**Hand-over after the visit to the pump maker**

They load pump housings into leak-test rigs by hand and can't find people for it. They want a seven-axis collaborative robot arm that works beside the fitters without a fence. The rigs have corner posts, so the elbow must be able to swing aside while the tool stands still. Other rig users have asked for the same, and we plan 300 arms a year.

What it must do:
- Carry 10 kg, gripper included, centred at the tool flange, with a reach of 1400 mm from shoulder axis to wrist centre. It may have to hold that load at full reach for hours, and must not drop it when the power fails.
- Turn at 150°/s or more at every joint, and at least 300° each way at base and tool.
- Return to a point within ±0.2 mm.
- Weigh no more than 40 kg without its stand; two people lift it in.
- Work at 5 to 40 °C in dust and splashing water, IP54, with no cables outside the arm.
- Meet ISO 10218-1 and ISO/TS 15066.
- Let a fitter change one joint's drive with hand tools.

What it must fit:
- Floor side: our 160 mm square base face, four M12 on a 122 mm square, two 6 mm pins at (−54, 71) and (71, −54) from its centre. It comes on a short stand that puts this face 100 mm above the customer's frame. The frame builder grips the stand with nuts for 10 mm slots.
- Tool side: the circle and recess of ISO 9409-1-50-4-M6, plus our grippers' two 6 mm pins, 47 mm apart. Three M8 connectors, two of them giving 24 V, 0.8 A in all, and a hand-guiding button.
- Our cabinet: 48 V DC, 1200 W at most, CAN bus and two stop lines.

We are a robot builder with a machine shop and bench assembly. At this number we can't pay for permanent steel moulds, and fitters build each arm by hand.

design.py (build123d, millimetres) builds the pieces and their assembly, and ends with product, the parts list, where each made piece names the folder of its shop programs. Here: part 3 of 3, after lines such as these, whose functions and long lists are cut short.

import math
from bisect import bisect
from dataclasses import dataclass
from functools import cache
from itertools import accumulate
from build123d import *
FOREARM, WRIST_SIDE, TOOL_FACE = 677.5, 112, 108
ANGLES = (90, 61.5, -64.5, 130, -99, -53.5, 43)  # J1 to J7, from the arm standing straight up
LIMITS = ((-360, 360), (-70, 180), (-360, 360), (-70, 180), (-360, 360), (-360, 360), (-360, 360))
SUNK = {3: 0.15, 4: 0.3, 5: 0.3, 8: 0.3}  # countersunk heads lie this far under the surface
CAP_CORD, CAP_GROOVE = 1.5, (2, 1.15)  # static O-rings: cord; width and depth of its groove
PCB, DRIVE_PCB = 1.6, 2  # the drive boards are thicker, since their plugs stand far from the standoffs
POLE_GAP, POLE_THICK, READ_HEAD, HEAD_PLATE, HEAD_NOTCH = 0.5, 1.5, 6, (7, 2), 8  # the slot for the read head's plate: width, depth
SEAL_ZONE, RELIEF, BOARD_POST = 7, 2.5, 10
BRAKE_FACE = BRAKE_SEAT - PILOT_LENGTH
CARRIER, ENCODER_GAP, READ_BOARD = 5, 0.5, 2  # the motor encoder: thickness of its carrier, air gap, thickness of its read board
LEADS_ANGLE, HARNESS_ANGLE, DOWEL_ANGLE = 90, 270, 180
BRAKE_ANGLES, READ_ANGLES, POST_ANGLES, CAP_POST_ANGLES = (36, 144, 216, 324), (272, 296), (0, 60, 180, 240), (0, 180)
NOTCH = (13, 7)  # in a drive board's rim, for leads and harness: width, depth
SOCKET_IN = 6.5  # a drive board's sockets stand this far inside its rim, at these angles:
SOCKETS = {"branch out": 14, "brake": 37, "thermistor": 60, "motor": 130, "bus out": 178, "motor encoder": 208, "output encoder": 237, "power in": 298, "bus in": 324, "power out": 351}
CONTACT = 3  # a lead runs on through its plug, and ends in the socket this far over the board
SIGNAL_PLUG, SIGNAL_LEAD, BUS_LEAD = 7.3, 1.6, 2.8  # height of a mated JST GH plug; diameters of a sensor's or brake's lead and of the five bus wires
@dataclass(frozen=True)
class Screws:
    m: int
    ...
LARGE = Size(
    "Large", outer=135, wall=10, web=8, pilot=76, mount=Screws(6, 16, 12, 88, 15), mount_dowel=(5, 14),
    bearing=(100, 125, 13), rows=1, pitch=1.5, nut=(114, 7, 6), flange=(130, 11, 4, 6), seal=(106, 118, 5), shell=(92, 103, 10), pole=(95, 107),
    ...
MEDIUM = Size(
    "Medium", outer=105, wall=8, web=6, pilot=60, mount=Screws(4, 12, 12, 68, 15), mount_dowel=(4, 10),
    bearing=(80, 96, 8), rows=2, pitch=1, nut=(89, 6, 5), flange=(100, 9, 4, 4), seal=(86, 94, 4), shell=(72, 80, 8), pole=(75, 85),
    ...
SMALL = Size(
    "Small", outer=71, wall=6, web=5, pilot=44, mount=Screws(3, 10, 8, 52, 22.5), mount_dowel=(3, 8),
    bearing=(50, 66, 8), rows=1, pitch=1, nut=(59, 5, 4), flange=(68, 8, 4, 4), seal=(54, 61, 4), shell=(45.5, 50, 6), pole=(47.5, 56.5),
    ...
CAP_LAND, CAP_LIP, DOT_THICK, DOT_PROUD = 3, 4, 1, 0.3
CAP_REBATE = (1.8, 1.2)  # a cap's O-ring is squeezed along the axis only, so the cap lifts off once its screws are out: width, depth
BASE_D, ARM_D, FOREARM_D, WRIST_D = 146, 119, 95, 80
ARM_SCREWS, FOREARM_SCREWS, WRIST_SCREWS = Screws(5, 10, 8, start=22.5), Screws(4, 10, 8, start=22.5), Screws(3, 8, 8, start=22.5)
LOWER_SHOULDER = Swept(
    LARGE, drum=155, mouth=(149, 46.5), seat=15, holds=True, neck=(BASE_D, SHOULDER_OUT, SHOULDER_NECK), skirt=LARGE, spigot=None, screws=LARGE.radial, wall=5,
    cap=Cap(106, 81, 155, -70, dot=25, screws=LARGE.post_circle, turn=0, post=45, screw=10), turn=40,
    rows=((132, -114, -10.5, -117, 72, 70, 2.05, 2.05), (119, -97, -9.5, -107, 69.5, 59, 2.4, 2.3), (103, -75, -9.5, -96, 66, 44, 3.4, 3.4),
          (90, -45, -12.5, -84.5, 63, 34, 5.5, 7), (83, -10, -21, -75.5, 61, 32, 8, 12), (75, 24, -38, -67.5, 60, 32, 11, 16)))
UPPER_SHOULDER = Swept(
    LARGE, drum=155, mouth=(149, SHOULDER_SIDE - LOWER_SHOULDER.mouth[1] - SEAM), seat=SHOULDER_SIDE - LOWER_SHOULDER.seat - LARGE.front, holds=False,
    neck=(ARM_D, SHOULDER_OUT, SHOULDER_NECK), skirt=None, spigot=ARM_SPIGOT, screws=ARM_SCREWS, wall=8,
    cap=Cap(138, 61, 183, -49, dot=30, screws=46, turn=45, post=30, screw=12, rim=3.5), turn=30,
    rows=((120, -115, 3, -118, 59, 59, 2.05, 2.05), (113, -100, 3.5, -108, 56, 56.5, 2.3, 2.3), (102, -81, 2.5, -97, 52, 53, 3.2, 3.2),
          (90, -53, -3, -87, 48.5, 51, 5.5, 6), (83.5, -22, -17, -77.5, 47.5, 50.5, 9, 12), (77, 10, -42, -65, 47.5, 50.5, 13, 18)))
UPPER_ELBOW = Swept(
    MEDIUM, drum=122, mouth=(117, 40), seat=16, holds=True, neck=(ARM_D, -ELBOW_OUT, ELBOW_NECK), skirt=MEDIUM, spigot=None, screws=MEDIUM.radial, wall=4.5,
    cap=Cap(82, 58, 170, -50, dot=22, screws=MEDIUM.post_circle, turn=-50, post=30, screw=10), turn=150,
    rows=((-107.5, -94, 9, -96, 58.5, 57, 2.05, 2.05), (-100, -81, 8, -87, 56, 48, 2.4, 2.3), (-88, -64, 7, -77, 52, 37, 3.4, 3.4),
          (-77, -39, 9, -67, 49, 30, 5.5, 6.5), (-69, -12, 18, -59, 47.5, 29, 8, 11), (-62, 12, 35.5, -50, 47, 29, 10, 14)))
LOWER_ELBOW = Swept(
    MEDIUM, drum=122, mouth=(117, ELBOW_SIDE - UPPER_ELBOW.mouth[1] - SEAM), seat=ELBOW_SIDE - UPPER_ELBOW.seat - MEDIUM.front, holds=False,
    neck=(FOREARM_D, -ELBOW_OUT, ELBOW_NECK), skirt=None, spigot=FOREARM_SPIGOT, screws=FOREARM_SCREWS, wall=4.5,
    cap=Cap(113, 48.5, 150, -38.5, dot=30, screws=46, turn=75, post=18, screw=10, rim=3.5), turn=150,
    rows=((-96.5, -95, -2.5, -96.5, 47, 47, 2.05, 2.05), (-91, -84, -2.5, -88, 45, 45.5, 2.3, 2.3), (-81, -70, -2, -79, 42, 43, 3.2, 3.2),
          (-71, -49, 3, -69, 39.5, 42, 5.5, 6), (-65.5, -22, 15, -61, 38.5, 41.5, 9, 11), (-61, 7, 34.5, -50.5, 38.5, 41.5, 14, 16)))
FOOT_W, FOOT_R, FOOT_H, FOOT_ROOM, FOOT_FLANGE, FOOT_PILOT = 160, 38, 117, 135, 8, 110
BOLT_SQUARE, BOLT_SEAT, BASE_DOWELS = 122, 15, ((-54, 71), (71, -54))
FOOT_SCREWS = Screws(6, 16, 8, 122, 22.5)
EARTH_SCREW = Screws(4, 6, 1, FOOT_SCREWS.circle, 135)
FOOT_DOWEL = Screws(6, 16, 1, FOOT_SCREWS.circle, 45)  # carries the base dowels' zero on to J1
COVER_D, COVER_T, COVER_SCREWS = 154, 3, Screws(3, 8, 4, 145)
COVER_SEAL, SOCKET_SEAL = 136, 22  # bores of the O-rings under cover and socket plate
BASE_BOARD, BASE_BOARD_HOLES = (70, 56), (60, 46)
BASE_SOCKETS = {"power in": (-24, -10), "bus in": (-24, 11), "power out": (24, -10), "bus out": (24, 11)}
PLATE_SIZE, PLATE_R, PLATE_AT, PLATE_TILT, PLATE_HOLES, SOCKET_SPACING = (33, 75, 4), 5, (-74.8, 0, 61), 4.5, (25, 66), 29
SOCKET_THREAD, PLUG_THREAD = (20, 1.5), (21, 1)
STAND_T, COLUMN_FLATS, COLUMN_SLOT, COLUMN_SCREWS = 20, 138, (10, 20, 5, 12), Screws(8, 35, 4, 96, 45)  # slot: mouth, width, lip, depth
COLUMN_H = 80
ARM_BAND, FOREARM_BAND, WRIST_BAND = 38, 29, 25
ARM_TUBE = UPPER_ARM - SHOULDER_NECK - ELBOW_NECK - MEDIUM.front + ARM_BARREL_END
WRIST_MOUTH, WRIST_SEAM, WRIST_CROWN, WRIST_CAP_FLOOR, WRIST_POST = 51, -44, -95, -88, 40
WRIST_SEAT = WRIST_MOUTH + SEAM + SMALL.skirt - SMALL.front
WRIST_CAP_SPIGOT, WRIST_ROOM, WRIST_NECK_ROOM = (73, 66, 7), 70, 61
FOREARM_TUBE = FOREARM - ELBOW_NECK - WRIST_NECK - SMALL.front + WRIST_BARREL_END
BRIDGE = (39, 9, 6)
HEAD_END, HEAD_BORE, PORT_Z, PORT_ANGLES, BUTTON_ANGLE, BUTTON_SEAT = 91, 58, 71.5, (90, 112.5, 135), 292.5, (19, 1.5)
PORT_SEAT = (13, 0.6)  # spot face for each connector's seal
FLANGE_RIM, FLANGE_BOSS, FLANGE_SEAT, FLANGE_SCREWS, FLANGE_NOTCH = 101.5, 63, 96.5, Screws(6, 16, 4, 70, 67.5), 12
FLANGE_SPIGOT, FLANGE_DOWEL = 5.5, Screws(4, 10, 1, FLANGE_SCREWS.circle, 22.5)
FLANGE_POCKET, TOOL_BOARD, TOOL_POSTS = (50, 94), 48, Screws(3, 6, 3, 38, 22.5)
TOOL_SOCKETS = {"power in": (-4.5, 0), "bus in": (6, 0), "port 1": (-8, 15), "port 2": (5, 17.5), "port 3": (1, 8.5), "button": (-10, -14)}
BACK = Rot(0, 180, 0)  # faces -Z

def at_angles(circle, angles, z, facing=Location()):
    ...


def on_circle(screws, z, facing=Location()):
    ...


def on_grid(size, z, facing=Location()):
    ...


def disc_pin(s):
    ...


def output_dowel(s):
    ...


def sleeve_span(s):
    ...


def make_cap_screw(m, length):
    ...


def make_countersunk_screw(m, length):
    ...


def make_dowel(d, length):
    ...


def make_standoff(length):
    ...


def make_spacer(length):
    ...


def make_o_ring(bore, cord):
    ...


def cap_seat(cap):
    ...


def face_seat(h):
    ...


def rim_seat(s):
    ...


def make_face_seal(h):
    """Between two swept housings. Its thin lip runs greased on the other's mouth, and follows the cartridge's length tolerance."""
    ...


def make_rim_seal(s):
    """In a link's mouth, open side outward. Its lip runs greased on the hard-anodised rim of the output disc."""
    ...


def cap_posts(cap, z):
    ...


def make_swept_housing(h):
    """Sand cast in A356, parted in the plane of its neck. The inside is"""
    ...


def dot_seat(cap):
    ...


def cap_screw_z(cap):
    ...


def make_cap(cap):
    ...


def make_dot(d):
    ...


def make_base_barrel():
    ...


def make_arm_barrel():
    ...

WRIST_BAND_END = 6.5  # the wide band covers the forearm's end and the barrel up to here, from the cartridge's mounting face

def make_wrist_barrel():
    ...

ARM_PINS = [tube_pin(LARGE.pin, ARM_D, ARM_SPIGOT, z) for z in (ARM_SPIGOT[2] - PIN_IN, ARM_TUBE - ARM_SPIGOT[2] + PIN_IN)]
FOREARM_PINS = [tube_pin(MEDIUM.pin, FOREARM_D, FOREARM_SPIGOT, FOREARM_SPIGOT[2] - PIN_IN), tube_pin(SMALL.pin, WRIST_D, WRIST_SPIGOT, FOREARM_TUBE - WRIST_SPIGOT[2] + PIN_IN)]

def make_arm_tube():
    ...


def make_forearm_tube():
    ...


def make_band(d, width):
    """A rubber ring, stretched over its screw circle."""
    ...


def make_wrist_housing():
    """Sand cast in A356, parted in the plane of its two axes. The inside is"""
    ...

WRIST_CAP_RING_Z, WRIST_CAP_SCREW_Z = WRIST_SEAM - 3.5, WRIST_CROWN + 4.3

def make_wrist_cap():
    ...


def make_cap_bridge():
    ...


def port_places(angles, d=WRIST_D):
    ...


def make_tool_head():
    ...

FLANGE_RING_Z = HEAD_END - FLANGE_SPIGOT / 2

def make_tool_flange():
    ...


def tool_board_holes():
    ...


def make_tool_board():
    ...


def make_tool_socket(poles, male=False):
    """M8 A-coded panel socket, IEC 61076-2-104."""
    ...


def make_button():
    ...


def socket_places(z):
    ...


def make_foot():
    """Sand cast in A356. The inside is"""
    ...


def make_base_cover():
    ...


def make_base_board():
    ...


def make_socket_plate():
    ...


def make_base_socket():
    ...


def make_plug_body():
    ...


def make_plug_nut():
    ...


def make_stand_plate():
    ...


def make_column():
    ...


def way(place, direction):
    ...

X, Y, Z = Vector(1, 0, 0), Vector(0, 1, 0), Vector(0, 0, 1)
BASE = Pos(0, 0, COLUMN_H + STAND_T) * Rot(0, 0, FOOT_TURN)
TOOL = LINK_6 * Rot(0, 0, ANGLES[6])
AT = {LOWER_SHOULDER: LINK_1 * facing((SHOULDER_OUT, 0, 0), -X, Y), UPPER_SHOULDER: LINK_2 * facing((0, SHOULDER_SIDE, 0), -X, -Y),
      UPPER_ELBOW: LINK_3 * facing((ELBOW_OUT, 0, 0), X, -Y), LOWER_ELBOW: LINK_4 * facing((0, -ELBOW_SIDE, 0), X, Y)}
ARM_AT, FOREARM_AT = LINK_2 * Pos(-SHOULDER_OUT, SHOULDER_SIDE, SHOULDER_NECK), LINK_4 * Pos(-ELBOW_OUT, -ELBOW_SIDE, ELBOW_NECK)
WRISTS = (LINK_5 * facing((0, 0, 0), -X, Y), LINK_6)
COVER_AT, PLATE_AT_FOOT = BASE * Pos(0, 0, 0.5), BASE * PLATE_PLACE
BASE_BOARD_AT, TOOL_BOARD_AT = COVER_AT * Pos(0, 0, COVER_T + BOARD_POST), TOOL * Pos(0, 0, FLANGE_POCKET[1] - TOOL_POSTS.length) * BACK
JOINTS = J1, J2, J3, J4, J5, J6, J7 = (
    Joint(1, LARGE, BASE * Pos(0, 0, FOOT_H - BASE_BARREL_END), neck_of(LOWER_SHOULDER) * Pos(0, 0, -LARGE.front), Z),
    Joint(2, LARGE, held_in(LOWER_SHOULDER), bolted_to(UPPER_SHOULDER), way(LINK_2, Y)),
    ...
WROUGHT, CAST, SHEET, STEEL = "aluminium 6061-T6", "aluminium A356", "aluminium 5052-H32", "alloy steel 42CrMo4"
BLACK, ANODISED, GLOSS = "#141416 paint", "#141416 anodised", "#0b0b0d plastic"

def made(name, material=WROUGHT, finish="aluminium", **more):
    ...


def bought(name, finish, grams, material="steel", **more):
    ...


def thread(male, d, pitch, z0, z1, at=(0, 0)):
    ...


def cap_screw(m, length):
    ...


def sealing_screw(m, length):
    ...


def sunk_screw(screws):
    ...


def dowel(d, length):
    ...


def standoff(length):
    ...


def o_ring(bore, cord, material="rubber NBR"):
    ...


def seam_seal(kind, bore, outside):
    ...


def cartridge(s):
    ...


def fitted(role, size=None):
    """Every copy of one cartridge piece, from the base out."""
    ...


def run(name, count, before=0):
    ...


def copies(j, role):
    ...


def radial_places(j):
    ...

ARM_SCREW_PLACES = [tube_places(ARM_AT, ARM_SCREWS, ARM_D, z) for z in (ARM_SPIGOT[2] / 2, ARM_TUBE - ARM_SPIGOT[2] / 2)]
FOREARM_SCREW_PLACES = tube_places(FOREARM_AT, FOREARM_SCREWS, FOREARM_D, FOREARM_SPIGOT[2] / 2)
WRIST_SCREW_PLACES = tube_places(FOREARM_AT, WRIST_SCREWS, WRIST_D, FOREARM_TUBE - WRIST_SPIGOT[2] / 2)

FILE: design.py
SWEPT = {"Lower shoulder": LOWER_SHOULDER, "Upper shoulder": UPPER_SHOULDER, "Upper elbow": UPPER_ELBOW, "Lower elbow": LOWER_ELBOW}
PORT_PLACES = [TOOL * p for p in port_places(PORT_ANGLES, WRIST_D - 2 * PORT_SEAT[1])]
BUTTON_PLACE = TOOL * port_places([BUTTON_ANGLE], WRIST_D - 2 * BUTTON_SEAT[1])[0]
PLUG_PLACES = [PLATE_AT_FOOT * p for p in socket_places(PLATE_SIZE[2])]
EARTH_PLACE = BASE * on_circle(EARTH_SCREW, FOOT_H - FOOT_FLANGE, BACK)[0]


PINNED = (J1, J3, J5, J6, J7)  # the next link sits on the rim of their output disc
LINK_PINS = {  # each pin's size and outer end
    "Link pin": [(j.size.pin, j.output * disc_pin(j.size)[0] * Pos(0, 0, j.size.pin[1] / 2 - 0.5)) for j in (J1, J3)]
                + [(LARGE.pin, at * holes.places[0] * Pos(0, 0, -0.2)) for at, holes in ((ARM_AT, ARM_PINS[0]), (ARM_AT, ARM_PINS[1]), (FOREARM_AT, FOREARM_PINS[0]))],
    "Wrist pin": [(SMALL.pin, j.output * disc_pin(SMALL)[0] * Pos(0, 0, SMALL.pin[1] / 2 - 0.5)) for j in (J5, J6, J7)] + [(SMALL.pin, FOREARM_AT * FOREARM_PINS[1].places[0] * Pos(0, 0, -0.2))]}
DISC_PINS = dict(zip(PINNED, (*run("Link pin", 2), *run("Wrist pin", 3))))
TUBE_PINS = {"Link pin-3": "Upper arm tube-1", "Link pin-4": "Upper arm tube-1", "Link pin-5": "Forearm tube-1", "Wrist pin-4": "Forearm tube-1"}


def link_pins(name):
    return [place * Pos(0, 0, -pin[1]) * make_dowel(*pin) for pin, place in LINK_PINS[name]]


def cap_ring(d):
    return math.floor(2 * (d - 2 * CAP_GROOVE[1])) / 2, CAP_CORD


def lip_ring(h):
    return h.cap.d - 2 * CAP_LAND, CAP_CORD


WRIST_CAP_RING, FLANGE_RING = (WRIST_CAP_SPIGOT[0] - 0.5, CAP_CORD), cap_ring(HEAD_BORE)


def cap_standoffs(h):
    return [AT[h] * p * make_standoff(h.cap.post) for p in cap_posts(h.cap, h.cap.floor + h.cap.post)]


def cap_screws(h):
    return [AT[h] * p * make_cap_screw(3, h.cap.screw) for p in cap_posts(h.cap, cap_screw_z(h.cap))]


def dot_on(h):
    return AT[h] * Pos(0, 0, dot_seat(h.cap)) * BACK * make_dot(h.cap.dot)


def cap_seal(h):
    return AT[h] * Pos(0, 0, cap_seat(h.cap) + CAP_REBATE[1] / 2) * make_o_ring(*lip_ring(h))


def rim_seal(j):
    return j.fixed * Pos(0, 0, j.size.mouth) * BACK * make_rim_seal(j.size)


def skirt_band(j, d):
    return j.output * Pos(0, 0, j.size.front - j.size.skirt) * make_band(d, j.size.skirt)


def output_screws(j):
    s = j.size
    return [j.output * p * make_cap_screw(s.output.m, s.output.length) for p in on_circle(s.output, s.front + s.web)]


def output_pin(j):
    d, length = j.size.mount_dowel
    return j.output * output_dowel(j.size)[0] * Pos(0, 0, -length / 2) * make_dowel(d, length)


# ================================================================ Wiring
def cable(d, finish, corners):
    """Runs straight from corner to corner, each (body, place), and rounds them."""
    points = [place.position for _, place in corners]
    legs = [b - a for a, b in zip(points, points[1:])]
    wants = [0, *(4 * d * math.tan(math.radians(a.get_angle(b)) / 2) for a, b in zip(legs, legs[1:])), 0]
    room = [min(1, 0.98 * leg.length / (wants[k] + wants[k + 1] + 1e-6)) for k, leg in enumerate(legs)]
    through = [(corners[0][0], points[0], legs[0])]
    for k in range(1, len(legs)):
        back = max(wants[k] * min(room[k - 1], room[k]), 0.5)
        through += [(corners[k][0], points[k] - legs[k - 1].normalized() * back, legs[k - 1]), (corners[k][0], points[k] + legs[k].normalized() * back, legs[k])]
    through.append((corners[-1][0], points[-1], legs[-1]))
    return {"d": d, "finish": finish, "through": [[body, [round(v, 2) for v in p], [round(v, 3) for v in u.normalized()]] for body, p, u in through]}


def polar(j, angle, r, z):
    return j.on, j.fixed * Rot(0, 0, angle) * Pos(r, 0, z)


def plug(j, name, height, aside):
    """A place over a socket of a drive board."""
    s = j.size
    return j.on, polar(j, SOCKETS[name], s.board / 2 - SOCKET_IN, s.board_z - DRIVE_PCB - height)[1] * Pos(0, aside, 0)


def joint_leads(j):
    s, core = j.size, j.size.wires[0]
    inner, outer, rim, face = s.boss_screws.circle / 2, s.pilot / 2 + 2.5, s.board / 2 - NOTCH[1], s.board_z - DRIVE_PCB
    at = lambda angle, r, aside, z: (j.on, j.fixed * Rot(0, 0, angle) * Pos(r, aside, z))

    def over(angle, r, aside, name, height, d, lane=0):
        """Through the board's notch, and in a bow down into the plug."""
        return [at(angle, r, aside, s.board_z + 3), at(angle, r, aside, face - height - 3.5 * d), *(plug(j, name, rise, lane) for rise in (height + 3.5 * d, height, CONTACT))]

    def from_stator(r, across, aside):
        return [at(LEADS_ANGLE, inner + r, across, s.motor_z + 1), at(LEADS_ANGLE, inner + r, across, s.slot_z - 1.6 * core), at(LEADS_ANGLE, outer, aside, BRAKE_FACE + 0.3), at(LEADS_ANGLE, outer, aside, s.brake_z)]

    def to_stud(k, r):
        return [at(LEADS_ANGLE, r, k * core, s.board_z + 4), at(LEADS_ANGLE, r, k * core, face - s.plugs[0] - 1), plug(j, "motor", s.plugs[0], k * 2.5 * core)]

    phases = [from_stator((0.58 - 0.87 * k * k) * core, k * core / 2, k * core)
              + (to_stud(k, rim + core / 2 + 0.5) if s is not SMALL else over(LEADS_ANGLE, rim + 1.5, k * core, "motor", s.plugs[0], core, 3 * k)) for k in (-1, 0, 1)]
    return [
        *(cable(core, "red rubber", way) for way in phases),
        cable(round(0.45 * core, 1), "white rubber", from_stator(-0.85 * core, 0, 0)[:2] + [at(LEADS_ANGLE, outer + 1, -core / 2, BRAKE_FACE + 0.5), *over(LEADS_ANGLE, rim + 5.5, -1, "thermistor", SIGNAL_PLUG, core / 2)]),
        cable(SIGNAL_LEAD, "blue rubber", [polar(j, LEADS_ANGLE - 18, s.brake[0] / 2, s.brake_z + 3), polar(j, LEADS_ANGLE - 15, s.pilot / 2 + 4, s.brake_z + 3),
                                           *over(LEADS_ANGLE, rim + 5.5, -4, "brake", SIGNAL_PLUG, SIGNAL_LEAD)]),
        cable(SIGNAL_LEAD, "grey rubber", [polar(j, HARNESS_ANGLE, s.pilot / 2 + 4, HEAD_PLATE[1] - PCB), polar(j, HARNESS_ANGLE, s.pilot / 2 + 4, s.brake_z),
                                           *over(HARNESS_ANGLE, rim + 4.5, -4.5, "output encoder", SIGNAL_PLUG, SIGNAL_LEAD)]),
        cable(SIGNAL_LEAD, "grey rubber", [polar(j, HARNESS_ANGLE - 6, s.shaft / 2 + 11, s.carrier_z - READ_BOARD), at(HARNESS_ANGLE, rim + 2, -4.5, s.carrier_z - 3),
                                           *over(HARNESS_ANGLE, rim + 2, -4.5, "motor encoder", SIGNAL_PLUG, SIGNAL_LEAD)[1:]])]


def harness(k):
    """One of its three strands, in sections from board to board: the 48 V core (k = 1), its return (-1) or the bus wires (0).
    They lie loose beside each other, so that they wind round each other where a joint turns, and have a service loop behind each sleeve."""
    finish, into = ("green rubber", "orange rubber", "black rubber")[k], "power in" if k else "bus in"
    thick = lambda s: s.wires[1] if k else BUS_LEAD
    height = lambda s: s.plugs[1] if k else SIGNAL_PLUG
    lane = lambda s: Vector(k * s.wires[1] * 0.55, -s.wires[1] * 0.4 if k else BUS_LEAD * 0.6)  # its place in the bundle
    within = lambda s, body, at, *points: [(body, at * Pos(x + 1.2 * k * s.wires[1], y, z)) for x, y, z in points]
    slack = lambda length, r: [(r * math.cos(n * math.pi / 2), r * math.sin(n * math.pi / 2), length * n / 6) for n in range(1, 5)]
    ends = lambda j, name, s: [plug(j, name, rise, 0.75 * k * s.wires[1]) for rise in (CONTACT, height(s), height(s) + 3.1 * thick(s))]

    def through(j, s, beyond, outlet="power out"):
        """From j's board through its sleeve; s: the size whose cores and plugs this section has."""
        name, own = outlet if k else "bus out", j.size
        top, r = own.board_z - DRIVE_PCB - height(s) - 3.1 * thick(s), own.board / 2 - SOCKET_IN
        loop = [polar(j, 45 if k else 135, r + k * thick(s), top), polar(j, 110 if k else 70, r + k * thick(s), top)]
        return [*ends(j, name, s), *loop, *((body, at * Pos(lane(s)) * Pos(0, 0, z)) for body, at, z in (
            (j.on, j.fixed, top), (j.on, j.fixed, sleeve_span(own)[0]), (j.moves, j.fixed, own.disc_z), (j.moves, j.fixed, own.front + own.hub[1] + beyond)))]

    def under_cap(j):
        """Round the board's rim, and along the cap into the plug."""
        s, face = j.size, j.size.board_z - DRIVE_PCB
        return [polar(j, 262, s.board / 2 + 11 + 1.1 * k * thick(s), face - height(s) / 2), polar(j, 238, s.board / 2 - 11 + 1.1 * k * thick(s), face - height(s) - 3.1 * thick(s)), *ends(j, into, s)[::-1]]

    def wrist(j, at):
        rim, top = SMALL.board / 2 - NOTCH[1] / 2, WRIST_SEAT + SMALL.board_z - DRIVE_PCB - height(SMALL) - 3.1 * thick(SMALL)
        return [(j.on, at * Pos(2.5 + 2.4 * k, y, z)) for y, z in ((-42, -21), (-rim, -28), (-rim, top))] + ends(j, into, SMALL)[::-1]

    tool = [("tool head", TOOL_BOARD_AT * Pos(*TOOL_SOCKETS[into], PCB + rise) * Pos(0, 1.25 * k)) for rise in (height(SMALL), CONTACT)]
    base = lambda name, *rises: [("base", BASE_BOARD_AT * Pos(*BASE_SOCKETS[name], PCB + rise) * Pos(0, 3.6 * k)) for rise in rises]
    socket, out = PLUG_PLACES[k != 0] * Pos(0, 3 * k), "power out" if k else "bus out"
    bow = [("base", BASE * Pos(50, 4.5 * k - 24, z)) for z in (57, 30)] + [plug(J1, into, height(LARGE) + 30, 0.75 * k * LARGE.wires[1])] if k else []
    ways = [
        (LARGE, [("base", socket * Pos(0, 0, -18)), ("base", socket * Pos(0, 0, -44)), *base(into, height(LARGE), CONTACT)]),
        (LARGE, [*base(out, CONTACT, height(LARGE), height(LARGE) + 14), *(bow or ends(J1, into, LARGE)[2:]), *ends(J1, into, LARGE)[1::-1]]),
        (LARGE, [*through(J1, LARGE, 22), *within(LARGE, "shoulder", AT[LOWER_SHOULDER], (40, -78, -24)), *under_cap(J2)]),
        (MEDIUM, [*through(J2, MEDIUM, 20, "branch out"), *within(MEDIUM, "upper arm", AT[UPPER_SHOULDER], (40, -70, -33), (62, -125, 0)),
                  *within(MEDIUM, "upper arm", ARM_AT, *slack(ARM_TUBE, 22)), *ends(J3, into, MEDIUM)[::-1]]),
        (MEDIUM, [*through(J3, MEDIUM, 16), *within(MEDIUM, "elbow", AT[UPPER_ELBOW], (-42, -58, -16)), *under_cap(J4)]),
        (SMALL, [*through(J4, SMALL, 11, "branch out"), *within(SMALL, "forearm", AT[LOWER_ELBOW], (-30, -48, -25.5), (-42, -76, -25.5), (-50, -103, 0)),
                 *within(SMALL, "forearm", FOREARM_AT, *slack(FOREARM_TUBE, 16)), *ends(J5, into, SMALL)[::-1]]),
        (SMALL, [*through(J5, SMALL, 9.5), *wrist(J6, WRISTS[0])]),
        (SMALL, [*through(J6, SMALL, 9.5), *wrist(J7, WRISTS[1])]),
        (SMALL, [*through(J7, SMALL, 3), *tool])]
    return [cable(thick(s), finish, corners) for s, corners in ways]


def tool_leads():
    ends = [(place, 13, f"port {k + 1}", 2, 0) for k, place in enumerate(PORT_PLACES)] + [(BUTTON_PLACE, 22, "button", 1, side) for side in (-1, 1)]
    return [cable(d, "grey rubber", [*(("tool head", place * Pos(2 * side, 0, -z)) for z in (depth, depth + 7)), ("tool head", TOOL_BOARD_AT * Pos(*TOOL_SOCKETS[name], PCB + SIGNAL_PLUG) * Pos(0.6 * side, 0))])
            for place, depth, name, d, side in ends]


def earth_lead():
    return cable(2.5, "yellow rubber", [*(("base", PLUG_PLACES[1] * Pos(-5, 0, -z)) for z in (18, 32)), *(("base", EARTH_PLACE * Pos(0, 0, z)) for z in (30, EARTH_SCREW.m))])


def cabinet_leads():
    return [cable(11, "black rubber", [("base", place * Pos(0, 0, 58)), ("base", place * Pos(0, 0, reach)), ("base", Pos(0, 0, -drop) * place * Pos(0, 0, reach))])
            for place, reach, drop in zip(PLUG_PLACES, (112, 96), (60, 45))]


# ================================================================ Order of assembly
def put(names, at=None, direction=Z, travel=30, **more):
    step = {"put": [names] if isinstance(names, str) else list(names), **more}
    return step | {"from": [round(v, 5) for v in way(at, direction)], "travel": travel} if at is not None else step


def driven_in(names, places):
    return [put(name, place, Z, 15) for name, place in zip(names, places)]


def stretched(name):
    """A rubber ring is stretched or folded into its place; "opened" is the nearest word"""
    return put(name, in_place="opened")


def cartridge_steps(j):
    """Builds one cartridge on the bench, as a group that bears the joint's name."""
    s, inner = j.size, copies(j, "rotor bearing inner ring")
    tail = round(s.front - sleeve_span(s)[0] + 5)
    names = lambda *roles: [name for role in roles for name in copies(j, role)]
    front = lambda parts, travel=s.front: put(parts, j.fixed, Z, travel)
    rear = lambda parts, travel=40: put(parts, j.fixed, -Z, travel)
    group = lambda name, *steps: {"group": f"{j.name} {name}", "steps": list(steps)}
    races = zip(names("main bearing outer ring"), names("main bearing inner ring"))
    return [
        group("rotor", put(names("rotor shaft")), front(names("rotor")), put(names("key"), j.fixed, X, 8), front(names("wave generator"), 40), front(names("retaining ring"), 20),
              front([*names("front bearing outer ring"), inner[1]], 15)),  # pressed on while the shaft's tail can stand on an anvil
        group("motor", put(names("motor housing")), front(names("stator")), front([f"@{j.name} rotor"], s.front + 30), rear([*names("rear bearing outer ring"), inner[0]], 60), rear(names("rear retaining ring"), 50)),
        group("flange", put(names("bearing flange")), front(names("lip seal"), 10)),
        group("shell", put(names("output shell")), rear([f"@{j.name} flange"]), *map(rear, list(races)[::-1]), rear(names("ring nut")), rear(names("pole ring"))),
        group("disc", put(names("output disc")), rear(names("cable sleeve"), 25), rear(names("wave spring"), tail)),
        group("cartridge", put(names("joint housing")), front([f"@{j.name} shell"], 45), front(names("flexspline dowel")), front(names("friction shim")), front(names("flexspline")),
              front([f"@{j.name} motor"], s.front + 30), rear(names("flexspline screw")), rear(names("lead bush")),
              front(names("ring gear"), 40), front([f"@{j.name} disc"], tail), front(names("gear screw"), 45),
              rear(names("read head")), rear(names("brake disc", "brake body")), rear(names("motor encoder ring")), put(names("set screw"), j.fixed, X, 8), rear(names("encoder carrier")),
              rear(names("brake screw")), rear(names("motor encoder read board")), rear(names("read board screw")), rear(names("mounting dowel")), rear(names("standoff")))]


def pinned(name):
    kind, _, number = name.partition("-")
    return put(name, LINK_PINS[kind][int(number) - 1][1], Z, 12)


def mounted_steps(j, link, seal=None):
    """The cartridge goes into its link and gets its board. Its leads are plugged, and its section of the harness is threaded, plug first, and tied to a standoff.
    That section is plugged into the next board as that link is put on."""
    rear = lambda role: put(copies(j, role), j.fixed, -Z, 90)
    seam = [put(seal, j.fixed, Z, j.size.skirt + 8), pinned(DISC_PINS[j])] if seal else []
    return cartridge_steps(j), [put(link), put(f"@{j.name} cartridge", j.fixed, Z, j.size.front + 45), rear("mounting screw"), *seam, rear("drive board"), rear("board screw")]


def posts(name):
    return put(run(f"{name} cap standoff", 2), AT[SWEPT[name]], -Z, 75)


def cap_steps(name, dot):
    at = AT[SWEPT[name]]
    return [{"group": f"{name} cap", "steps": [put(f"{name} cap-1"), put(f"{name} cap seal-1", at, Z, 8), put(dot, at, -Z, 5)]},
            put(f"@{name} cap", at, -Z, 20), put(run(f"{name} cap screw", 2), at, -Z, 15)]


def wrist_steps(j, k):
    at, (bench, steps) = WRISTS[k - 1], mounted_steps(j, f"Wrist housing-{k}", f"Wrist seam seal-{k + 1}")
    steps += [put(run("Wrist cap standoff", 2, 2 * k - 2), at, -Z, 25), put(f"Cap bridge-{k}", at, -Z, 10), put(run("Cap bridge screw", 2, 2 * k - 2), at, -Z, 12)]
    before = JOINTS[j.number - 2]
    return [*bench, {"group": j.on, "steps": steps}, put(f"@{j.on}", before.fixed, Z, 25), *driven_in(run("Wrist radial screw", 8, 8 * k - 8), radial_places(before))]


def order():
    steps = [put("Column-1"), put("Stand plate-1", BASE), put(run("Column screw", 4), BASE, Z, 40), put(run("Base dowel", 2), BASE, Z, 20)]
    bench, base = mounted_steps(J1, "Base barrel-1", "Base seam seal-1")
    steps += [*bench, {"group": "cover", "steps": [put("Base cover-1"), put(run("Base board spacer", 4), BASE), put(run("Spacer screw", 4), BASE, -Z), put("Base board-1", BASE), put(run("Base board screw", 4), BASE)]},
              {"group": "base", "steps": [
                  *base, put("Foot dowel-1", BASE, -Z, 20), put("Foot-1", BASE, -Z, 50), put(run("Foot screw", FOOT_SCREWS.count), BASE, -Z, FOOT_H + 15), put("Earth screw-1", BASE, -Z, FOOT_H + 15),
                  put(run("Socket plate seal", 2), PLATE_AT_FOOT), put("Socket plate-1", PLATE_AT_FOOT), put(run("Socket plate screw", 4), PLATE_AT_FOOT),
                  put("Power socket-1", PLATE_AT_FOOT), put("Signal socket-1", PLATE_AT_FOOT), put("Base cover seal-1", BASE, -Z), put("@cover", BASE, -Z, 40), put(run("Base cover screw", 4), BASE, -Z, 12)]},
              put("@base", BASE), put(run("Base bolt", 4), BASE, Z, 60)]
    bench, shoulder = mounted_steps(J2, "Lower shoulder-1")
    steps += [*bench, {"group": "shoulder", "steps": [*shoulder, put("Shoulder dowel-1", J2.fixed), posts("Lower shoulder")]},
              put("@shoulder", J1.fixed, Z, 30), *driven_in(run("Base radial screw", LARGE.radial.count), radial_places(J1)),
              {"group": "upper shoulder", "steps": [put("Upper shoulder-1"), put("Shoulder seam seal-1", AT[UPPER_SHOULDER], Z, 5)]}, put("@upper shoulder", J2.fixed, Z, 80),
              put(run("Shoulder output screw", LARGE.output.count), J2.fixed, Z, 80), posts("Upper shoulder"),
              {"group": "arm tube", "steps": [put("Upper arm tube-1"), pinned("Link pin-3"), pinned("Link pin-4")]}, put("@arm tube", ARM_AT, Z, 40), *driven_in(run("Upper arm screw", 8), ARM_SCREW_PLACES[0])]
    bench, barrel = mounted_steps(J3, "Arm barrel-1", "Arm seam seal-1")
    steps += [*bench, {"group": "arm barrel", "steps": barrel}, put("@arm barrel", ARM_AT, Z, 50), *driven_in(run("Upper arm screw", 8, 8), ARM_SCREW_PLACES[1])]
    bench, elbow = mounted_steps(J4, "Upper elbow-1")
    steps += [*bench, {"group": "elbow", "steps": [*elbow, put("Elbow dowel-1", J4.fixed), posts("Upper elbow")]},
              put("@elbow", J3.fixed, Z, 30), *driven_in(run("Arm radial screw", MEDIUM.radial.count), radial_places(J3)),
              {"group": "lower elbow", "steps": [put("Lower elbow-1"), put("Elbow seam seal-1", AT[LOWER_ELBOW], Z, 5)]}, put("@lower elbow", J4.fixed, Z, 75),
              put(run("Elbow output screw", MEDIUM.output.count), J4.fixed, Z, 60), posts("Lower elbow"),
              {"group": "forearm tube", "steps": [put("Forearm tube-1"), pinned("Link pin-5"), pinned("Wrist pin-4")]}, put("@forearm tube", FOREARM_AT, Z, 35), *driven_in(run("Forearm screw", 8), FOREARM_SCREW_PLACES)]
    bench, barrel = mounted_steps(J5, "Wrist barrel-1", "Wrist seam seal-1")
    steps += [*bench, {"group": "wrist barrel", "steps": barrel}, put("@wrist barrel", FOREARM_AT, Z, 45), *driven_in(run("Wrist barrel screw", 8), WRIST_SCREW_PLACES),
              *wrist_steps(J6, 1), *wrist_steps(J7, 2),
              {"group": "tool head", "steps": [put("Tool head-1"), put("Tool flange dowel-1", TOOL), *driven_in(TOOL_PORTS, PORT_PLACES), put("Free-drive button-1", BUTTON_PLACE)]}, put("@tool head", TOOL, Z, 15),
              *driven_in(run("Wrist radial screw", 8, 16), radial_places(J7)),
              {"group": "tool flange", "steps": [put("Tool flange-1"), stretched("Tool flange seal-1"), put(run("Tool board standoff", 3), TOOL, -Z), put("Tool board-1", TOOL, -Z), put(run("Tool board screw", 3), TOOL, -Z)]},
              put("@tool flange", TOOL, Z, 20), put(run("Tool flange screw", 4), TOOL)]
    # The caps close last, once the joints have been run and their encoders zeroed.
    steps += [step for name, dot in zip(SWEPT, DOTS) for step in cap_steps(name, dot)]
    for k, at in enumerate(WRISTS, 1):
        steps += [{"group": f"wrist cap {k}", "steps": [put(f"Wrist cap-{k}"), stretched(f"Wrist cap seal-{k}")]}, put(f"@wrist cap {k}", at, -Z, 55), put(f"Wrist cap screw-{k}", at, -Z, 15)]
    # Each band waits on the barrel or tube beside its seat, and is now rolled over its screws
    steps += [stretched(name) for name in ("Base band-1", "Upper arm band-1", "Upper arm band-2", "Elbow band-1", "Forearm band-1", "Wide wrist band-1", *run("Wrist band", 3))]
    for k in (1, 2):
        steps += [{"group": f"plug {k}", "steps": [put(f"Plug body-{k}"), put(f"Plug nut-{k}", PLATE_AT_FOOT)]}, put(f"@plug {k}", PLATE_AT_FOOT, Z, 20)]
    return steps


DOTS = ("Shoulder dot-1", "Large dot-1", "Elbow dot-1", "Large dot-2")
SEAM_SEALS = {"Base seam seal-1": "Base barrel-1", "Shoulder seam seal-1": "Upper shoulder-1", "Arm seam seal-1": "Arm barrel-1", "Elbow seam seal-1": "Lower elbow-1",
              "Wrist seam seal-1": "Wrist barrel-1", "Wrist seam seal-2": "Wrist housing-1", "Wrist seam seal-3": "Wrist housing-2"}
TOOL_PORTS = ["Tool socket 8 pole-1", "Tool plug 8 pole-1", "Tool socket 4 pole-1"]


def cap_copies(name):
    return [f"{name}-1", f"{name} cap-1", f"{name} cap seal-1", *run(f"{name} cap standoff", 2), *run(f"{name} cap screw", 2)]


def wrist_copies(k):
    return [*(f"{name}-{k}" for name in ("Wrist housing", "Wrist cap", "Wrist cap seal", "Wrist cap screw", "Cap bridge", "Wrist band", "Wrist pin")), f"Wrist seam seal-{k + 1}",
            *run("Wrist cap standoff", 2, 2 * k - 2), *run("Cap bridge screw", 2, 2 * k - 2), *run("Wrist radial screw", 8, 8 * k - 8)]


def bodies():
    links = {
        "base": ["Foot-1"],
        "shoulder": [*cap_copies("Lower shoulder"), "Shoulder dot-1", "Base band-1", "Link pin-1", *run("Base radial screw", LARGE.radial.count)],
        "upper arm": [*cap_copies("Upper shoulder"), "Large dot-1", "Shoulder seam seal-1", "Shoulder dowel-1", *run("Shoulder output screw", LARGE.output.count),
                      "Upper arm tube-1", "Arm barrel-1", "Arm seam seal-1", *run("Link pin", 2, 2), *run("Upper arm band", 2), *run("Upper arm screw", 16)],
        "elbow": [*cap_copies("Upper elbow"), "Elbow dot-1", "Elbow band-1", "Link pin-2", *run("Arm radial screw", MEDIUM.radial.count)],
        "forearm": [*cap_copies("Lower elbow"), "Large dot-2", "Elbow seam seal-1", "Elbow dowel-1", *run("Elbow output screw", MEDIUM.output.count),
                    "Forearm tube-1", "Wrist barrel-1", "Wrist seam seal-1", "Link pin-5", "Wrist pin-4", "Forearm band-1", "Wide wrist band-1", *run("Forearm screw", 8), *run("Wrist barrel screw", 8)],
        "first wrist": wrist_copies(1),
        "second wrist": wrist_copies(2),
        "tool head": ["Tool head-1", "Tool flange-1", "Tool flange seal-1", "Tool board-1", "Free-drive button-1", *TOOL_PORTS, "Wrist band-3", "Wrist pin-3", "Tool flange dowel-1",
                      *run("Wrist radial screw", 8, 16), *run("Tool flange screw", 4), *run("Tool board standoff", 3), *run("Tool board screw", 3)]}
    for j in JOINTS:
        for role, item in cartridge(j.size).items():
            links.setdefault({"fixed": j.on, "output": j.moves, "rotor": j.rotor}[item.side], []).extend(copies(j, role))
    return links


def cartridge_joins(j):
    pairs = [("stator", "motor housing", "glue"), ("rotor", "rotor shaft", "glue"), ("pole ring", "output shell", "glue"), ("read head", "joint housing", "glue"),
             ("lip seal", "bearing flange", "press"), ("lead bush", "joint housing", "glue"), ("rotor bearing inner ring", "rotor shaft", "press"),
             ("cable sleeve", "output disc", "stake"), ("flexspline dowel", "joint housing", "press"), ("mounting dowel", "joint housing", "press")]
    return [[name, copies(j, seat)[0], how] for role, seat, how in pairs for name in copies(j, role)]


def link_pieces():
    pieces = {name: made(name, CAST, BLACK) for name in ("Foot", *SWEPT, "Wrist housing")}
    pieces |= {name: made(name, WROUGHT, ANODISED) for name in ("Base barrel", "Arm barrel", "Wrist barrel", "Upper arm tube", "Forearm tube", "Wrist cap", "Tool head", "Tool flange")}
    pieces |= {name: made(name, "rubber EPDM", GLOSS) for name in ("Base band", "Upper arm band", "Elbow band", "Forearm band", "Wide wrist band", "Wrist band")}
    pieces |= {name: made(name, "acrylic", "#f07820 plastic") for name in ("Shoulder dot", "Elbow dot", "Large dot")}
    pieces |= {name: made(name, SHEET, ANODISED) for name in ("Base cover", "Socket plate")} | {name: made(name, "FR4", "green plastic") for name in ("Base board", "Tool board")}
    for name, h in SWEPT.items():
        pieces |= {f"{name} cap": made(f"{name} cap", WROUGHT, ANODISED), f"{name} cap seal": o_ring(*lip_ring(h), "silicone"), f"{name} cap standoff": standoff(h.cap.post), f"{name} cap screw": sealing_screw(3, h.cap.screw)}
    port = lambda name: bought(f"M8 panel connector, {name}, 30 V 1.5 A, IP67", "nickel", 8, "brass", threads=[thread(True, 8, 1, 0, -13)])
    socket = lambda name: bought(f"circular panel socket M20, {name}, IP67", "nickel", 35, "brass", threads=[thread(True, *SOCKET_THREAD, 0, -9), thread(True, *PLUG_THREAD, 4, 18)])
    return pieces | {
        "Cap bridge": made("Cap bridge", SHEET), "Stand plate": made("Stand plate"), "Column": made("Column", "aluminium 6063-T6"),
        "Column screw": sunk_screw(COLUMN_SCREWS), "Base dowel": dowel(6, 16), "Base bolt": cap_screw(12, 45), "Foot screw": cap_screw(FOOT_SCREWS.m, FOOT_SCREWS.length),
        "Earth screw": cap_screw(EARTH_SCREW.m, EARTH_SCREW.length), "Base cover screw": sunk_screw(COVER_SCREWS), "Base board screw": cap_screw(3, 6), "Socket plate screw": cap_screw(3, 8),
        "Base board spacer": bought(f"hexagon spacer M3 x {BOARD_POST}, tapped through", "nickel", 1.7, "brass", threads=[thread(False, 3, 0.5, 0, BOARD_POST)]), "Spacer screw": sunk_screw(Screws(3, 6, 4)),
        "Power socket": socket("2 poles and earth, 60 V 40 A"), "Signal socket": socket("8 poles, 60 V 3 A"),
        "Plug body": bought("circular cable plug M20, IP67", "yellow plastic", 45, "PA6", threads=[thread(False, *PLUG_THREAD, 4, 18)]), "Plug nut": bought("circular cable plug M20, IP67", "black plastic", 12, "PA6"),
        **{name: seam_seal("slim radial lip seal", s.outer, rim_seat(s)) for name, s in (("Base seam seal", LARGE), ("Arm seam seal", MEDIUM), ("Wrist seam seal", SMALL))},
        **{name: seam_seal("axial lip seal, V-ring", h.size.outer + 2, face_seat(h)) for name, h in (("Shoulder seam seal", UPPER_SHOULDER), ("Elbow seam seal", LOWER_ELBOW))},
        "Link pin": dowel(*LARGE.pin), "Wrist pin": dowel(*SMALL.pin), "Foot dowel": dowel(FOOT_DOWEL.m, FOOT_DOWEL.length), "Tool flange dowel": dowel(FLANGE_DOWEL.m, FLANGE_DOWEL.length),
        "Wrist cap seal": o_ring(*WRIST_CAP_RING), "Tool flange seal": o_ring(*FLANGE_RING),
        "Base cover seal": o_ring(COVER_SEAL, CAP_CORD), "Socket plate seal": o_ring(SOCKET_SEAL, CAP_CORD),
        "Base radial screw": sunk_screw(LARGE.radial), "Arm radial screw": sunk_screw(MEDIUM.radial), "Wrist radial screw": sunk_screw(SMALL.radial),
        "Upper arm screw": sunk_screw(ARM_SCREWS), "Forearm screw": sunk_screw(FOREARM_SCREWS), "Wrist barrel screw": sunk_screw(WRIST_SCREWS),
        "Shoulder output screw": cap_screw(LARGE.output.m, LARGE.output.length), "Elbow output screw": cap_screw(MEDIUM.output.m, MEDIUM.output.length),
        "Shoulder dowel": dowel(*LARGE.mount_dowel), "Elbow dowel": dowel(*MEDIUM.mount_dowel),
        "Wrist cap standoff": standoff(WRIST_POST), "Cap bridge screw": sunk_screw(Screws(3, 10, 2)), "Wrist cap screw": sealing_screw(4, 8),
        "Tool flange screw": cap_screw(FLANGE_SCREWS.m, FLANGE_SCREWS.length), "Tool board standoff": standoff(TOOL_POSTS.length), "Tool board screw": cap_screw(3, 6),
        "Tool socket 8 pole": port("8 poles, female"), "Tool plug 8 pole": port("8 poles, male"), "Tool socket 4 pole": port("4 poles, female"),
        "Free-drive button": bought("push button 16 mm, stainless, 24 V 1 A, IP67", "stainless steel", 14, threads=[thread(True, 16, 1, 0, -14)])}


if __name__ == "__main__":
    wrist_housing, wrist_cap, bridge = make_wrist_housing(), make_wrist_cap(), make_cap_bridge()
    bridge_at = [at * Pos(0, 0, WRIST_CAP_FLOOR + BRIDGE[2]) * BACK for at in WRISTS]
    sunk = lambda screws: make_countersunk_screw(screws.m, screws.length)

    assembly = Compound(children=[
        BASE * Pos(0, 0, -STAND_T - COLUMN_H) * make_column(),  # Column-1
        BASE * make_stand_plate(),  # Stand plate-1
        *[BASE * p * sunk(COLUMN_SCREWS) for p in on_circle(COLUMN_SCREWS, -SUNK[8])],  # Column screw
        *[BASE * Pos(x, y, -10) * make_dowel(6, 16) for x, y in BASE_DOWELS],  # Base dowel
        *[BASE * p * make_cap_screw(12, 45) for p in on_grid((BOLT_SQUARE, BOLT_SQUARE), BOLT_SEAT)],  # Base bolt
        BASE * make_foot(),  # Foot-1
        *[BASE * p * make_cap_screw(FOOT_SCREWS.m, FOOT_SCREWS.length) for p in on_circle(FOOT_SCREWS, FOOT_H - FOOT_FLANGE, BACK)],  # Foot screw
        EARTH_PLACE * make_cap_screw(EARTH_SCREW.m, EARTH_SCREW.length),  # Earth screw-1
        COVER_AT * make_base_cover(),  # Base cover-1
        COVER_AT * Pos(0, 0, COVER_T + CAP_GROOVE[1] / 2) * make_o_ring(COVER_SEAL, CAP_CORD),  # Base cover seal-1
        *[COVER_AT * p * sunk(COVER_SCREWS) for p in on_circle(COVER_SCREWS, SUNK[3], BACK)],  # Base cover screw
        *[COVER_AT * p * make_spacer(BOARD_POST) for p in on_grid(BASE_BOARD_HOLES, COVER_T)],  # Base board spacer
        *[COVER_AT * p * make_countersunk_screw(3, 6) for p in on_grid(BASE_BOARD_HOLES, SUNK[3], BACK)],  # Spacer screw
        BASE_BOARD_AT * make_base_board(),  # Base board-1
        *[BASE_BOARD_AT * p * make_cap_screw(3, 6) for p in on_grid(BASE_BOARD_HOLES, PCB)],  # Base board screw
        PLATE_AT_FOOT * make_socket_plate(),  # Socket plate-1
        *[PLATE_AT_FOOT * p * make_o_ring(SOCKET_SEAL, CAP_CORD) for p in socket_places(-CAP_GROOVE[1] / 2)],  # Socket plate seal
        *[PLATE_AT_FOOT * p * make_cap_screw(3, 8) for p in on_grid(PLATE_HOLES, PLATE_SIZE[2])],  # Socket plate screw
        PLUG_PLACES[0] * make_base_socket(),  # Signal socket-1
        PLUG_PLACES[1] * make_base_socket(),  # Power socket-1
        *[p * make_plug_body() for p in PLUG_PLACES],  # Plug body
        *[p * make_plug_nut() for p in PLUG_PLACES],  # Plug nut
        J1.fixed * make_base_barrel(),  # Base barrel-1
        rim_seal(J1),  # Base seam seal-1
        BASE * on_circle(FOOT_DOWEL, FOOT_H - FOOT_DOWEL.length / 2)[0] * make_dowel(FOOT_DOWEL.m, FOOT_DOWEL.length),  # Foot dowel-1
        *link_pins("Link pin"),  # Link pin
        *link_pins("Wrist pin"),  # Wrist pin
        *[p * sunk(LARGE.radial) for p in radial_places(J1)],  # Base radial screw
        skirt_band(J1, BASE_D),  # Base band-1
        AT[LOWER_SHOULDER] * make_swept_housing(LOWER_SHOULDER),  # Lower shoulder-1
        AT[LOWER_SHOULDER] * make_cap(LOWER_SHOULDER.cap),  # Lower shoulder cap-1
        cap_seal(LOWER_SHOULDER),  # Lower shoulder cap seal-1
        *cap_standoffs(LOWER_SHOULDER),  # Lower shoulder cap standoff
        *cap_screws(LOWER_SHOULDER),  # Lower shoulder cap screw
        AT[UPPER_SHOULDER] * make_swept_housing(UPPER_SHOULDER),  # Upper shoulder-1
        AT[UPPER_SHOULDER] * make_cap(UPPER_SHOULDER.cap),  # Upper shoulder cap-1
        cap_seal(UPPER_SHOULDER),  # Upper shoulder cap seal-1
        *cap_standoffs(UPPER_SHOULDER),  # Upper shoulder cap standoff
        *cap_screws(UPPER_SHOULDER),  # Upper shoulder cap screw
        AT[UPPER_ELBOW] * make_swept_housing(UPPER_ELBOW),  # Upper elbow-1
        AT[UPPER_ELBOW] * make_cap(UPPER_ELBOW.cap),  # Upper elbow cap-1
        cap_seal(UPPER_ELBOW),  # Upper elbow cap seal-1
        *cap_standoffs(UPPER_ELBOW),  # Upper elbow cap standoff
        *cap_screws(UPPER_ELBOW),  # Upper elbow cap screw
        AT[LOWER_ELBOW] * make_swept_housing(LOWER_ELBOW),  # Lower elbow-1
        AT[LOWER_ELBOW] * make_cap(LOWER_ELBOW.cap),  # Lower elbow cap-1
        cap_seal(LOWER_ELBOW),  # Lower elbow cap seal-1
        *cap_standoffs(LOWER_ELBOW),  # Lower elbow cap standoff
        *cap_screws(LOWER_ELBOW),  # Lower elbow cap screw
        dot_on(LOWER_SHOULDER),  # Shoulder dot-1
        dot_on(UPPER_SHOULDER),  # Large dot-1
        dot_on(UPPER_ELBOW),  # Elbow dot-1
        dot_on(LOWER_ELBOW),  # Large dot-2
        AT[UPPER_SHOULDER] * make_face_seal(UPPER_SHOULDER),  # Shoulder seam seal-1
        *output_screws(J2),  # Shoulder output screw
        output_pin(J2),  # Shoulder dowel-1
        ARM_AT * make_arm_tube(),  # Upper arm tube-1
        *[p * sunk(ARM_SCREWS) for places in ARM_SCREW_PLACES for p in places],  # Upper arm screw
        *[ARM_AT * Pos(0, 0, z) * make_band(ARM_D, ARM_BAND) for z in (0, ARM_TUBE - ARM_BAND)],  # Upper arm band
        J3.fixed * make_arm_barrel(),  # Arm barrel-1
        rim_seal(J3),  # Arm seam seal-1
        *[p * sunk(MEDIUM.radial) for p in radial_places(J3)],  # Arm radial screw
        skirt_band(J3, ARM_D),  # Elbow band-1
        AT[LOWER_ELBOW] * make_face_seal(LOWER_ELBOW),  # Elbow seam seal-1
        *output_screws(J4),  # Elbow output screw
        output_pin(J4),  # Elbow dowel-1
        FOREARM_AT * make_forearm_tube(),  # Forearm tube-1
        *[p * sunk(FOREARM_SCREWS) for p in FOREARM_SCREW_PLACES],  # Forearm screw
        FOREARM_AT * make_band(FOREARM_D, FOREARM_BAND),  # Forearm band-1
        J5.fixed * make_wrist_barrel(),  # Wrist barrel-1
        *[p * sunk(WRIST_SCREWS) for p in WRIST_SCREW_PLACES],  # Wrist barrel screw
        J5.fixed * Pos(0, 0, WRIST_BAND_END - WRIST_BAND) * make_band(WRIST_D, WRIST_BAND),  # Wide wrist band-1
        *[rim_seal(j) for j in (J5, J6, J7)],  # Wrist seam seal
        *[p * sunk(SMALL.radial) for j in (J5, J6, J7) for p in radial_places(j)],  # Wrist radial screw
        *[skirt_band(j, WRIST_D) for j in (J5, J6, J7)],  # Wrist band
        *[at * wrist_housing for at in WRISTS],  # Wrist housing
        *[at * wrist_cap for at in WRISTS],  # Wrist cap
        *[at * Pos(0, 0, WRIST_CAP_RING_Z) * make_o_ring(*WRIST_CAP_RING) for at in WRISTS],  # Wrist cap seal
        *[at * Pos(0, 0, WRIST_CAP_SCREW_Z) * BACK * make_cap_screw(4, 8) for at in WRISTS],  # Wrist cap screw
        *[at * p * make_standoff(WRIST_POST) for at in bridge_at for p in at_angles(SMALL.post_circle, CAP_POST_ANGLES, -WRIST_POST)],  # Wrist cap standoff
        *[at * bridge for at in bridge_at],  # Cap bridge
        *[at * p * make_countersunk_screw(3, 10) for at in bridge_at for p in at_angles(SMALL.post_circle, CAP_POST_ANGLES, BRIDGE[2] - SUNK[3])],  # Cap bridge screw
        TOOL * make_tool_head(),  # Tool head-1
        PORT_PLACES[0] * make_tool_socket(8),  # Tool socket 8 pole-1
        PORT_PLACES[1] * make_tool_socket(8, male=True),  # Tool plug 8 pole-1
        PORT_PLACES[2] * make_tool_socket(4),  # Tool socket 4 pole-1
        BUTTON_PLACE * make_button(),  # Free-drive button-1
        TOOL * make_tool_flange(),  # Tool flange-1
        TOOL * Pos(0, 0, FLANGE_RING_Z) * make_o_ring(*FLANGE_RING),  # Tool flange seal-1
        TOOL * on_circle(FLANGE_DOWEL, HEAD_END - FLANGE_DOWEL.length / 2)[0] * make_dowel(FLANGE_DOWEL.m, FLANGE_DOWEL.length),  # Tool flange dowel-1
        *[TOOL * p * make_cap_screw(FLANGE_SCREWS.m, FLANGE_SCREWS.length) for p in on_circle(FLANGE_SCREWS, FLANGE_SEAT)],  # Tool flange screw
        *[TOOL * p * make_standoff(TOOL_POSTS.length) for p in on_circle(TOOL_POSTS, FLANGE_POCKET[1], BACK)],  # Tool board standoff
        TOOL_BOARD_AT * make_tool_board(),  # Tool board-1
        *[TOOL_BOARD_AT * Pos(x, y, PCB) * make_cap_screw(3, 6) for x, y in tool_board_holes()],  # Tool board screw
        *fitted("joint housing", LARGE),  # Large joint housing
        *fitted("bearing flange", LARGE),  # Large bearing flange
        *fitted("output shell", LARGE),  # Large output shell
        *fitted("ring nut", LARGE),  # Large ring nut
        *fitted("output disc", LARGE),  # Large output disc
        *fitted("motor housing", LARGE),  # Large motor housing
        *fitted("rotor shaft", LARGE),  # Large rotor shaft
        *fitted("encoder carrier", LARGE),  # Large encoder carrier
        *fitted("cable sleeve", LARGE),  # Large cable sleeve
        *fitted("drive board", LARGE),  # Large drive board
        *fitted("main bearing outer ring", LARGE),  # Large main bearing outer ring
        *fitted("main bearing inner ring", LARGE),  # Large main bearing inner ring
        *fitted("rear bearing outer ring", LARGE),  # Large rear bearing outer ring
        *fitted("front bearing outer ring", LARGE),  # Large front bearing outer ring
        *fitted("rotor bearing inner ring", LARGE),  # Large rotor bearing inner ring
        *fitted("wave spring", LARGE),  # Large wave spring
        *fitted("lead bush", LARGE),  # Large lead bush
        *fitted("lip seal", LARGE),  # Large lip seal
        *fitted("friction shim", LARGE),  # Large friction shim
        *fitted("flexspline", LARGE),  # Large flexspline
        *fitted("ring gear", LARGE),  # Large ring gear
        *fitted("wave generator", LARGE),  # Large wave generator
        *fitted("key", LARGE),  # Large key
        *fitted("retaining ring", LARGE),  # Large retaining ring
        *fitted("rear retaining ring", LARGE),  # Large rear retaining ring
        *fitted("stator", LARGE),  # Large stator
        *fitted("rotor", LARGE),  # Large rotor
        *fitted("brake body", LARGE),  # Large brake body
        *fitted("brake disc", LARGE),  # Large brake disc
        *fitted("motor encoder ring", LARGE),  # Large motor encoder ring
        *fitted("motor encoder read board", LARGE),  # Large motor encoder read board
        *fitted("pole ring", LARGE),  # Large pole ring
        *fitted("read head", LARGE),  # Large read head
        *fitted("flexspline screw", LARGE),  # Large flexspline screw
        *fitted("flexspline dowel", LARGE),  # Large flexspline dowel
        *fitted("gear screw", LARGE),  # Large gear screw
        *fitted("brake screw", LARGE),  # Large brake screw
        *fitted("mounting screw", LARGE),  # Large mounting screw
        *fitted("mounting dowel", LARGE),  # Large mounting dowel
        *fitted("joint housing", MEDIUM),  # Medium joint housing
        *fitted("bearing flange", MEDIUM),  # Medium bearing flange
        *fitted("output shell", MEDIUM),  # Medium output shell
        *fitted("ring nut", MEDIUM),  # Medium ring nut
        *fitted("output disc", MEDIUM),  # Medium output disc
        *fitted("motor housing", MEDIUM),  # Medium motor housing
        *fitted("rotor shaft", MEDIUM),  # Medium rotor shaft
        *fitted("encoder carrier", MEDIUM),  # Medium encoder carrier
        *fitted("cable sleeve", MEDIUM),  # Medium cable sleeve
        *fitted("drive board", MEDIUM),  # Medium drive board
        *fitted("main bearing outer ring", MEDIUM),  # Medium main bearing outer ring
        *fitted("main bearing inner ring", MEDIUM),  # Medium main bearing inner ring
        *fitted("rear bearing outer ring", MEDIUM),  # Medium rear bearing outer ring
        *fitted("front bearing outer ring", MEDIUM),  # Medium front bearing outer ring
        *fitted("rotor bearing inner ring", MEDIUM),  # Medium rotor bearing inner ring
        *fitted("wave spring", MEDIUM),  # Medium wave spring
        *fitted("lead bush", MEDIUM),  # Medium lead bush
        *fitted("lip seal", MEDIUM),  # Medium lip seal
        *fitted("friction shim", MEDIUM),  # Medium friction shim
        *fitted("flexspline", MEDIUM),  # Medium flexspline
        *fitted("ring gear", MEDIUM),  # Medium ring gear
        *fitted("wave generator", MEDIUM),  # Medium wave generator
        *fitted("key", MEDIUM),  # Medium key
        *fitted("retaining ring", MEDIUM),  # Medium retaining ring
        *fitted("rear retaining ring", MEDIUM),  # Medium rear retaining ring
        *fitted("stator", MEDIUM),  # Medium stator
        *fitted("rotor", MEDIUM),  # Medium rotor
        *fitted("brake body", MEDIUM),  # Medium brake body
        *fitted("brake disc", MEDIUM),  # Medium brake disc
        *fitted("motor encoder ring", MEDIUM),  # Medium motor encoder ring
        *fitted("motor encoder read board", MEDIUM),  # Medium motor encoder read board
        *fitted("pole ring", MEDIUM),  # Medium pole ring
        *fitted("read head", MEDIUM),  # Medium read head
        *fitted("flexspline screw", MEDIUM),  # Medium flexspline screw
        *fitted("flexspline dowel", MEDIUM),  # Medium flexspline dowel
        *fitted("gear screw", MEDIUM),  # Medium gear screw
        *fitted("brake screw", MEDIUM),  # Medium brake screw
        *fitted("mounting screw", MEDIUM),  # Medium mounting screw
        *fitted("mounting dowel", MEDIUM),  # Medium mounting dowel
        *fitted("joint housing", SMALL),  # Small joint housing
        *fitted("bearing flange", SMALL),  # Small bearing flange
        *fitted("output shell", SMALL),  # Small output shell
        *fitted("ring nut", SMALL),  # Small ring nut
        *fitted("output disc", SMALL),  # Small output disc
        *fitted("motor housing", SMALL),  # Small motor housing
        *fitted("rotor shaft", SMALL),  # Small rotor shaft
        *fitted("encoder carrier", SMALL),  # Small encoder carrier
        *fitted("cable sleeve", SMALL),  # Small cable sleeve
        *fitted("drive board", SMALL),  # Small drive board
        *fitted("main bearing outer ring", SMALL),  # Small main bearing outer ring
        *fitted("main bearing inner ring", SMALL),  # Small main bearing inner ring
        *fitted("rear bearing outer ring", SMALL),  # Small rear bearing outer ring
        *fitted("front bearing outer ring", SMALL),  # Small front bearing outer ring
        *fitted("rotor bearing inner ring", SMALL),  # Small rotor bearing inner ring
        *fitted("wave spring", SMALL),  # Small wave spring
        *fitted("lead bush", SMALL),  # Small lead bush
        *fitted("lip seal", SMALL),  # Small lip seal
        *fitted("friction shim", SMALL),  # Small friction shim
        *fitted("flexspline", SMALL),  # Small flexspline
        *fitted("ring gear", SMALL),  # Small ring gear
        *fitted("wave generator", SMALL),  # Small wave generator
        *fitted("key", SMALL),  # Small key
        *fitted("retaining ring", SMALL),  # Small retaining ring
        *fitted("rear retaining ring", SMALL),  # Small rear retaining ring
        *fitted("stator", SMALL),  # Small stator
        *fitted("rotor", SMALL),  # Small rotor
        *fitted("brake body", SMALL),  # Small brake body
        *fitted("brake disc", SMALL),  # Small brake disc
        *fitted("motor encoder ring", SMALL),  # Small motor encoder ring
        *fitted("motor encoder read board", SMALL),  # Small motor encoder read board
        *fitted("pole ring", SMALL),  # Small pole ring
        *fitted("read head", SMALL),  # Small read head
        *fitted("flexspline screw", SMALL),  # Small flexspline screw
        *fitted("flexspline dowel", SMALL),  # Small flexspline dowel
        *fitted("gear screw", SMALL),  # Small gear screw
        *fitted("brake screw", SMALL),  # Small brake screw
        *fitted("mounting screw", SMALL),  # Small mounting screw
        *fitted("mounting dowel", SMALL),  # Small mounting dowel
        *fitted("set screw"),  # Encoder set screw
        *fitted("read board screw"),  # Read board screw
        *fitted("standoff"),  # Drive board standoff
        *fitted("board screw"),  # Drive board screw
    ])

    product = {
        "name": "Seven-axis collaborative robot arm, 10 kg, 1400 mm",
        "yearly": 300,
        "pieces": link_pieces() | {item.name: item.entry for s in (LARGE, MEDIUM, SMALL) for item in cartridge(s).values()},
        "bodies": bodies(),
        # Screws, bearing flanges and ring nuts are set with a sealing threadlocker, and the spigots that come apart for service with flange sealant; neither is listed
        # The joints' screws are class 12.9, the rotor bearings are sealed on both sides, and each cartridge is screwed to its web degreased and dry, to hold by friction
        "joins": [
            *(join for j in JOINTS for join in cartridge_joins(j)),
            *([dot, f"{name} cap-1", "glue"] for dot, name in zip(DOTS, SWEPT)),
            *([name, "Stand plate-1", "press"] for name in run("Base dowel", 2)),
            # The tubes' roots, which bear most, are set with retaining compound as well as screwed
            ["Upper arm tube-1", "Upper shoulder-1", "glue"], ["Forearm tube-1", "Lower elbow-1", "glue"],
            *([seal, seat, "press"] for seal, seat in SEAM_SEALS.items()),
            *([pin, *copies(j, "output disc"), "press"] for j, pin in DISC_PINS.items()), *([pin, tube, "press"] for pin, tube in TUBE_PINS.items()),
            ["Foot dowel-1", "Base barrel-1", "press"], ["Tool flange dowel-1", "Tool head-1", "press"],
            ["Shoulder dowel-1", *copies(J2, "output disc"), "press"], ["Elbow dowel-1", *copies(J4, "output disc"), "press"]],
        "joints": [
            *({"name": j.name, "type": "hinge", "on": j.on, "moves": j.moves, "at": j.fixed.position, "axis": j.axis, "range": [low - angle, high - angle]}
              for j, angle, (low, high) in zip(JOINTS, ANGLES, LIMITS)),
            *({"name": j.rotor, "type": "hinge", "on": j.on, "moves": j.rotor, "at": j.fixed.position, "axis": j.axis} for j in JOINTS)],
        # The flexspline stands still and the ring gear is the output, so it turns the motor's way, once in ratio + 1 turns.
        "couples": [{"follows": j.rotor, "drive": j.name, "ratio": j.size.gear[0] + 1, "between": [*copies(j, "wave generator"), *copies(j, "ring gear")], "unit": True} for j in JOINTS],
        "drives": [{"joint": j.name, "by": [*copies(j, "stator"), *copies(j, "rotor")], "rated": j.size.torque[0], "peak": j.size.torque[1], "speed": j.size.speed, "brake": True} for j in JOINTS],
        "tools": [{"on": "Tool flange-1", "at": (TOOL * Pos(0, 0, TOOL_FACE)).position, "payload_kg": 10}],
        # Rails
        #   48 V, 25 A: cabinet -> power socket -> 30 A fuse on the base board -> orange and black cores, from drive board to drive board. It is fused again wherever it narrows:
        #     4 mm2 on XT60 plugs to J1 and J2; 15 A fuse on J2's board, 1.5 mm2 on XT30 plugs to J3 and J4; 7 A fuse on J4's board, 0.5 mm2 on Nano-Fit plugs to J5, J6, J7
        #     and the tool board, which has a 1.5 A fuse.
        #   CAN bus and two stop lines, 0.1 A: cabinet -> signal socket -> base board -> five green wires on latching plugs, along the same chain.
        #   12 V, 0.3 A and 3.3 V, 0.15 A: two step-down converters on each drive board, for gate drivers, controller and encoders.
        #   24 V, 0.8 A: made on the tool board, with a resetting fuse for each of the two M8 sockets; the M8 plug's bare pins are inputs only.
        #   Earth: power socket -> yellow lead -> its own screw in the foot, on a bare spot face.
        #   Braking energy goes back along the 48 V rail to the cabinet's chopper.
        # Loads of each joint, all on its own drive board
        #   motor: three-phase bridge, three red cores of 4, 2.5 or 0.35 mm2, rated 25, 14.5 or 3 A by size (38, 23 or 7 A for a second), on 50 A studs or, in the wrist, an 8.5 A plug
        #   thermistor in the winding: analogue input, white lead; the drive lowers its current limit as the winding gets hot
        #   brake: 1 A fuse and two low-side switches in series, pulsed from 48 V, blue lead, 0.2 A holding; its springs close it without current
        #   motor encoder and output encoder: a serial port of the controller each, grey leads
        # The free-drive button is an input of the tool board, two grey wires. The stop button is on the pendant: it opens the cabinet's 48 V contactors and drops both stop lines.
        # Line A opens one brake switch and stops the bridge's timers; line B shuts down the 12 V, and with it the gate drivers and the other brake switch. Either closes the brake alone.
        "cables": [*(section for k in (1, -1, 0) for section in harness(k)), *(lead for j in JOINTS for lead in joint_leads(j)), *tool_leads(), earth_lead(), *cabinet_leads()],
        "order": order(),
        "show": [
            {"move": {"J1": -55, "J2": -20, "J3": 64.5, "J4": -25, "J5": 99, "J6": 87, "J7": -40}, "seconds": 1.6},
            {"move": {"J1": -55, "J2": 5, "J3": 64.5, "J4": -45, "J5": 99, "J6": 82, "J7": -40}, "seconds": 0.8},
            {"move": {"J1": 20, "J2": -75, "J3": 64.5, "J4": -55, "J5": 99, "J6": 172, "J7": 80}, "seconds": 1.6},
            {"move": {"J1": 80, "J2": -5, "J3": 64.5, "J4": -65, "J5": 99, "J6": 112, "J7": 317}, "seconds": 1.4},
            {"move": {j.name: 0 for j in JOINTS}, "seconds": 1.8}],
        "stands": False,
        "mounted": ["Column-1"],
        "spec": {"grams": 36000 + 2900, "volts": 48, "watts": 1200, "ip": 54,  # the arm's 36 kg and its stand
                 "mates": [["Tool flange-1", "PCD 50"], ["Foot-1", "holes 122"]]},
    }
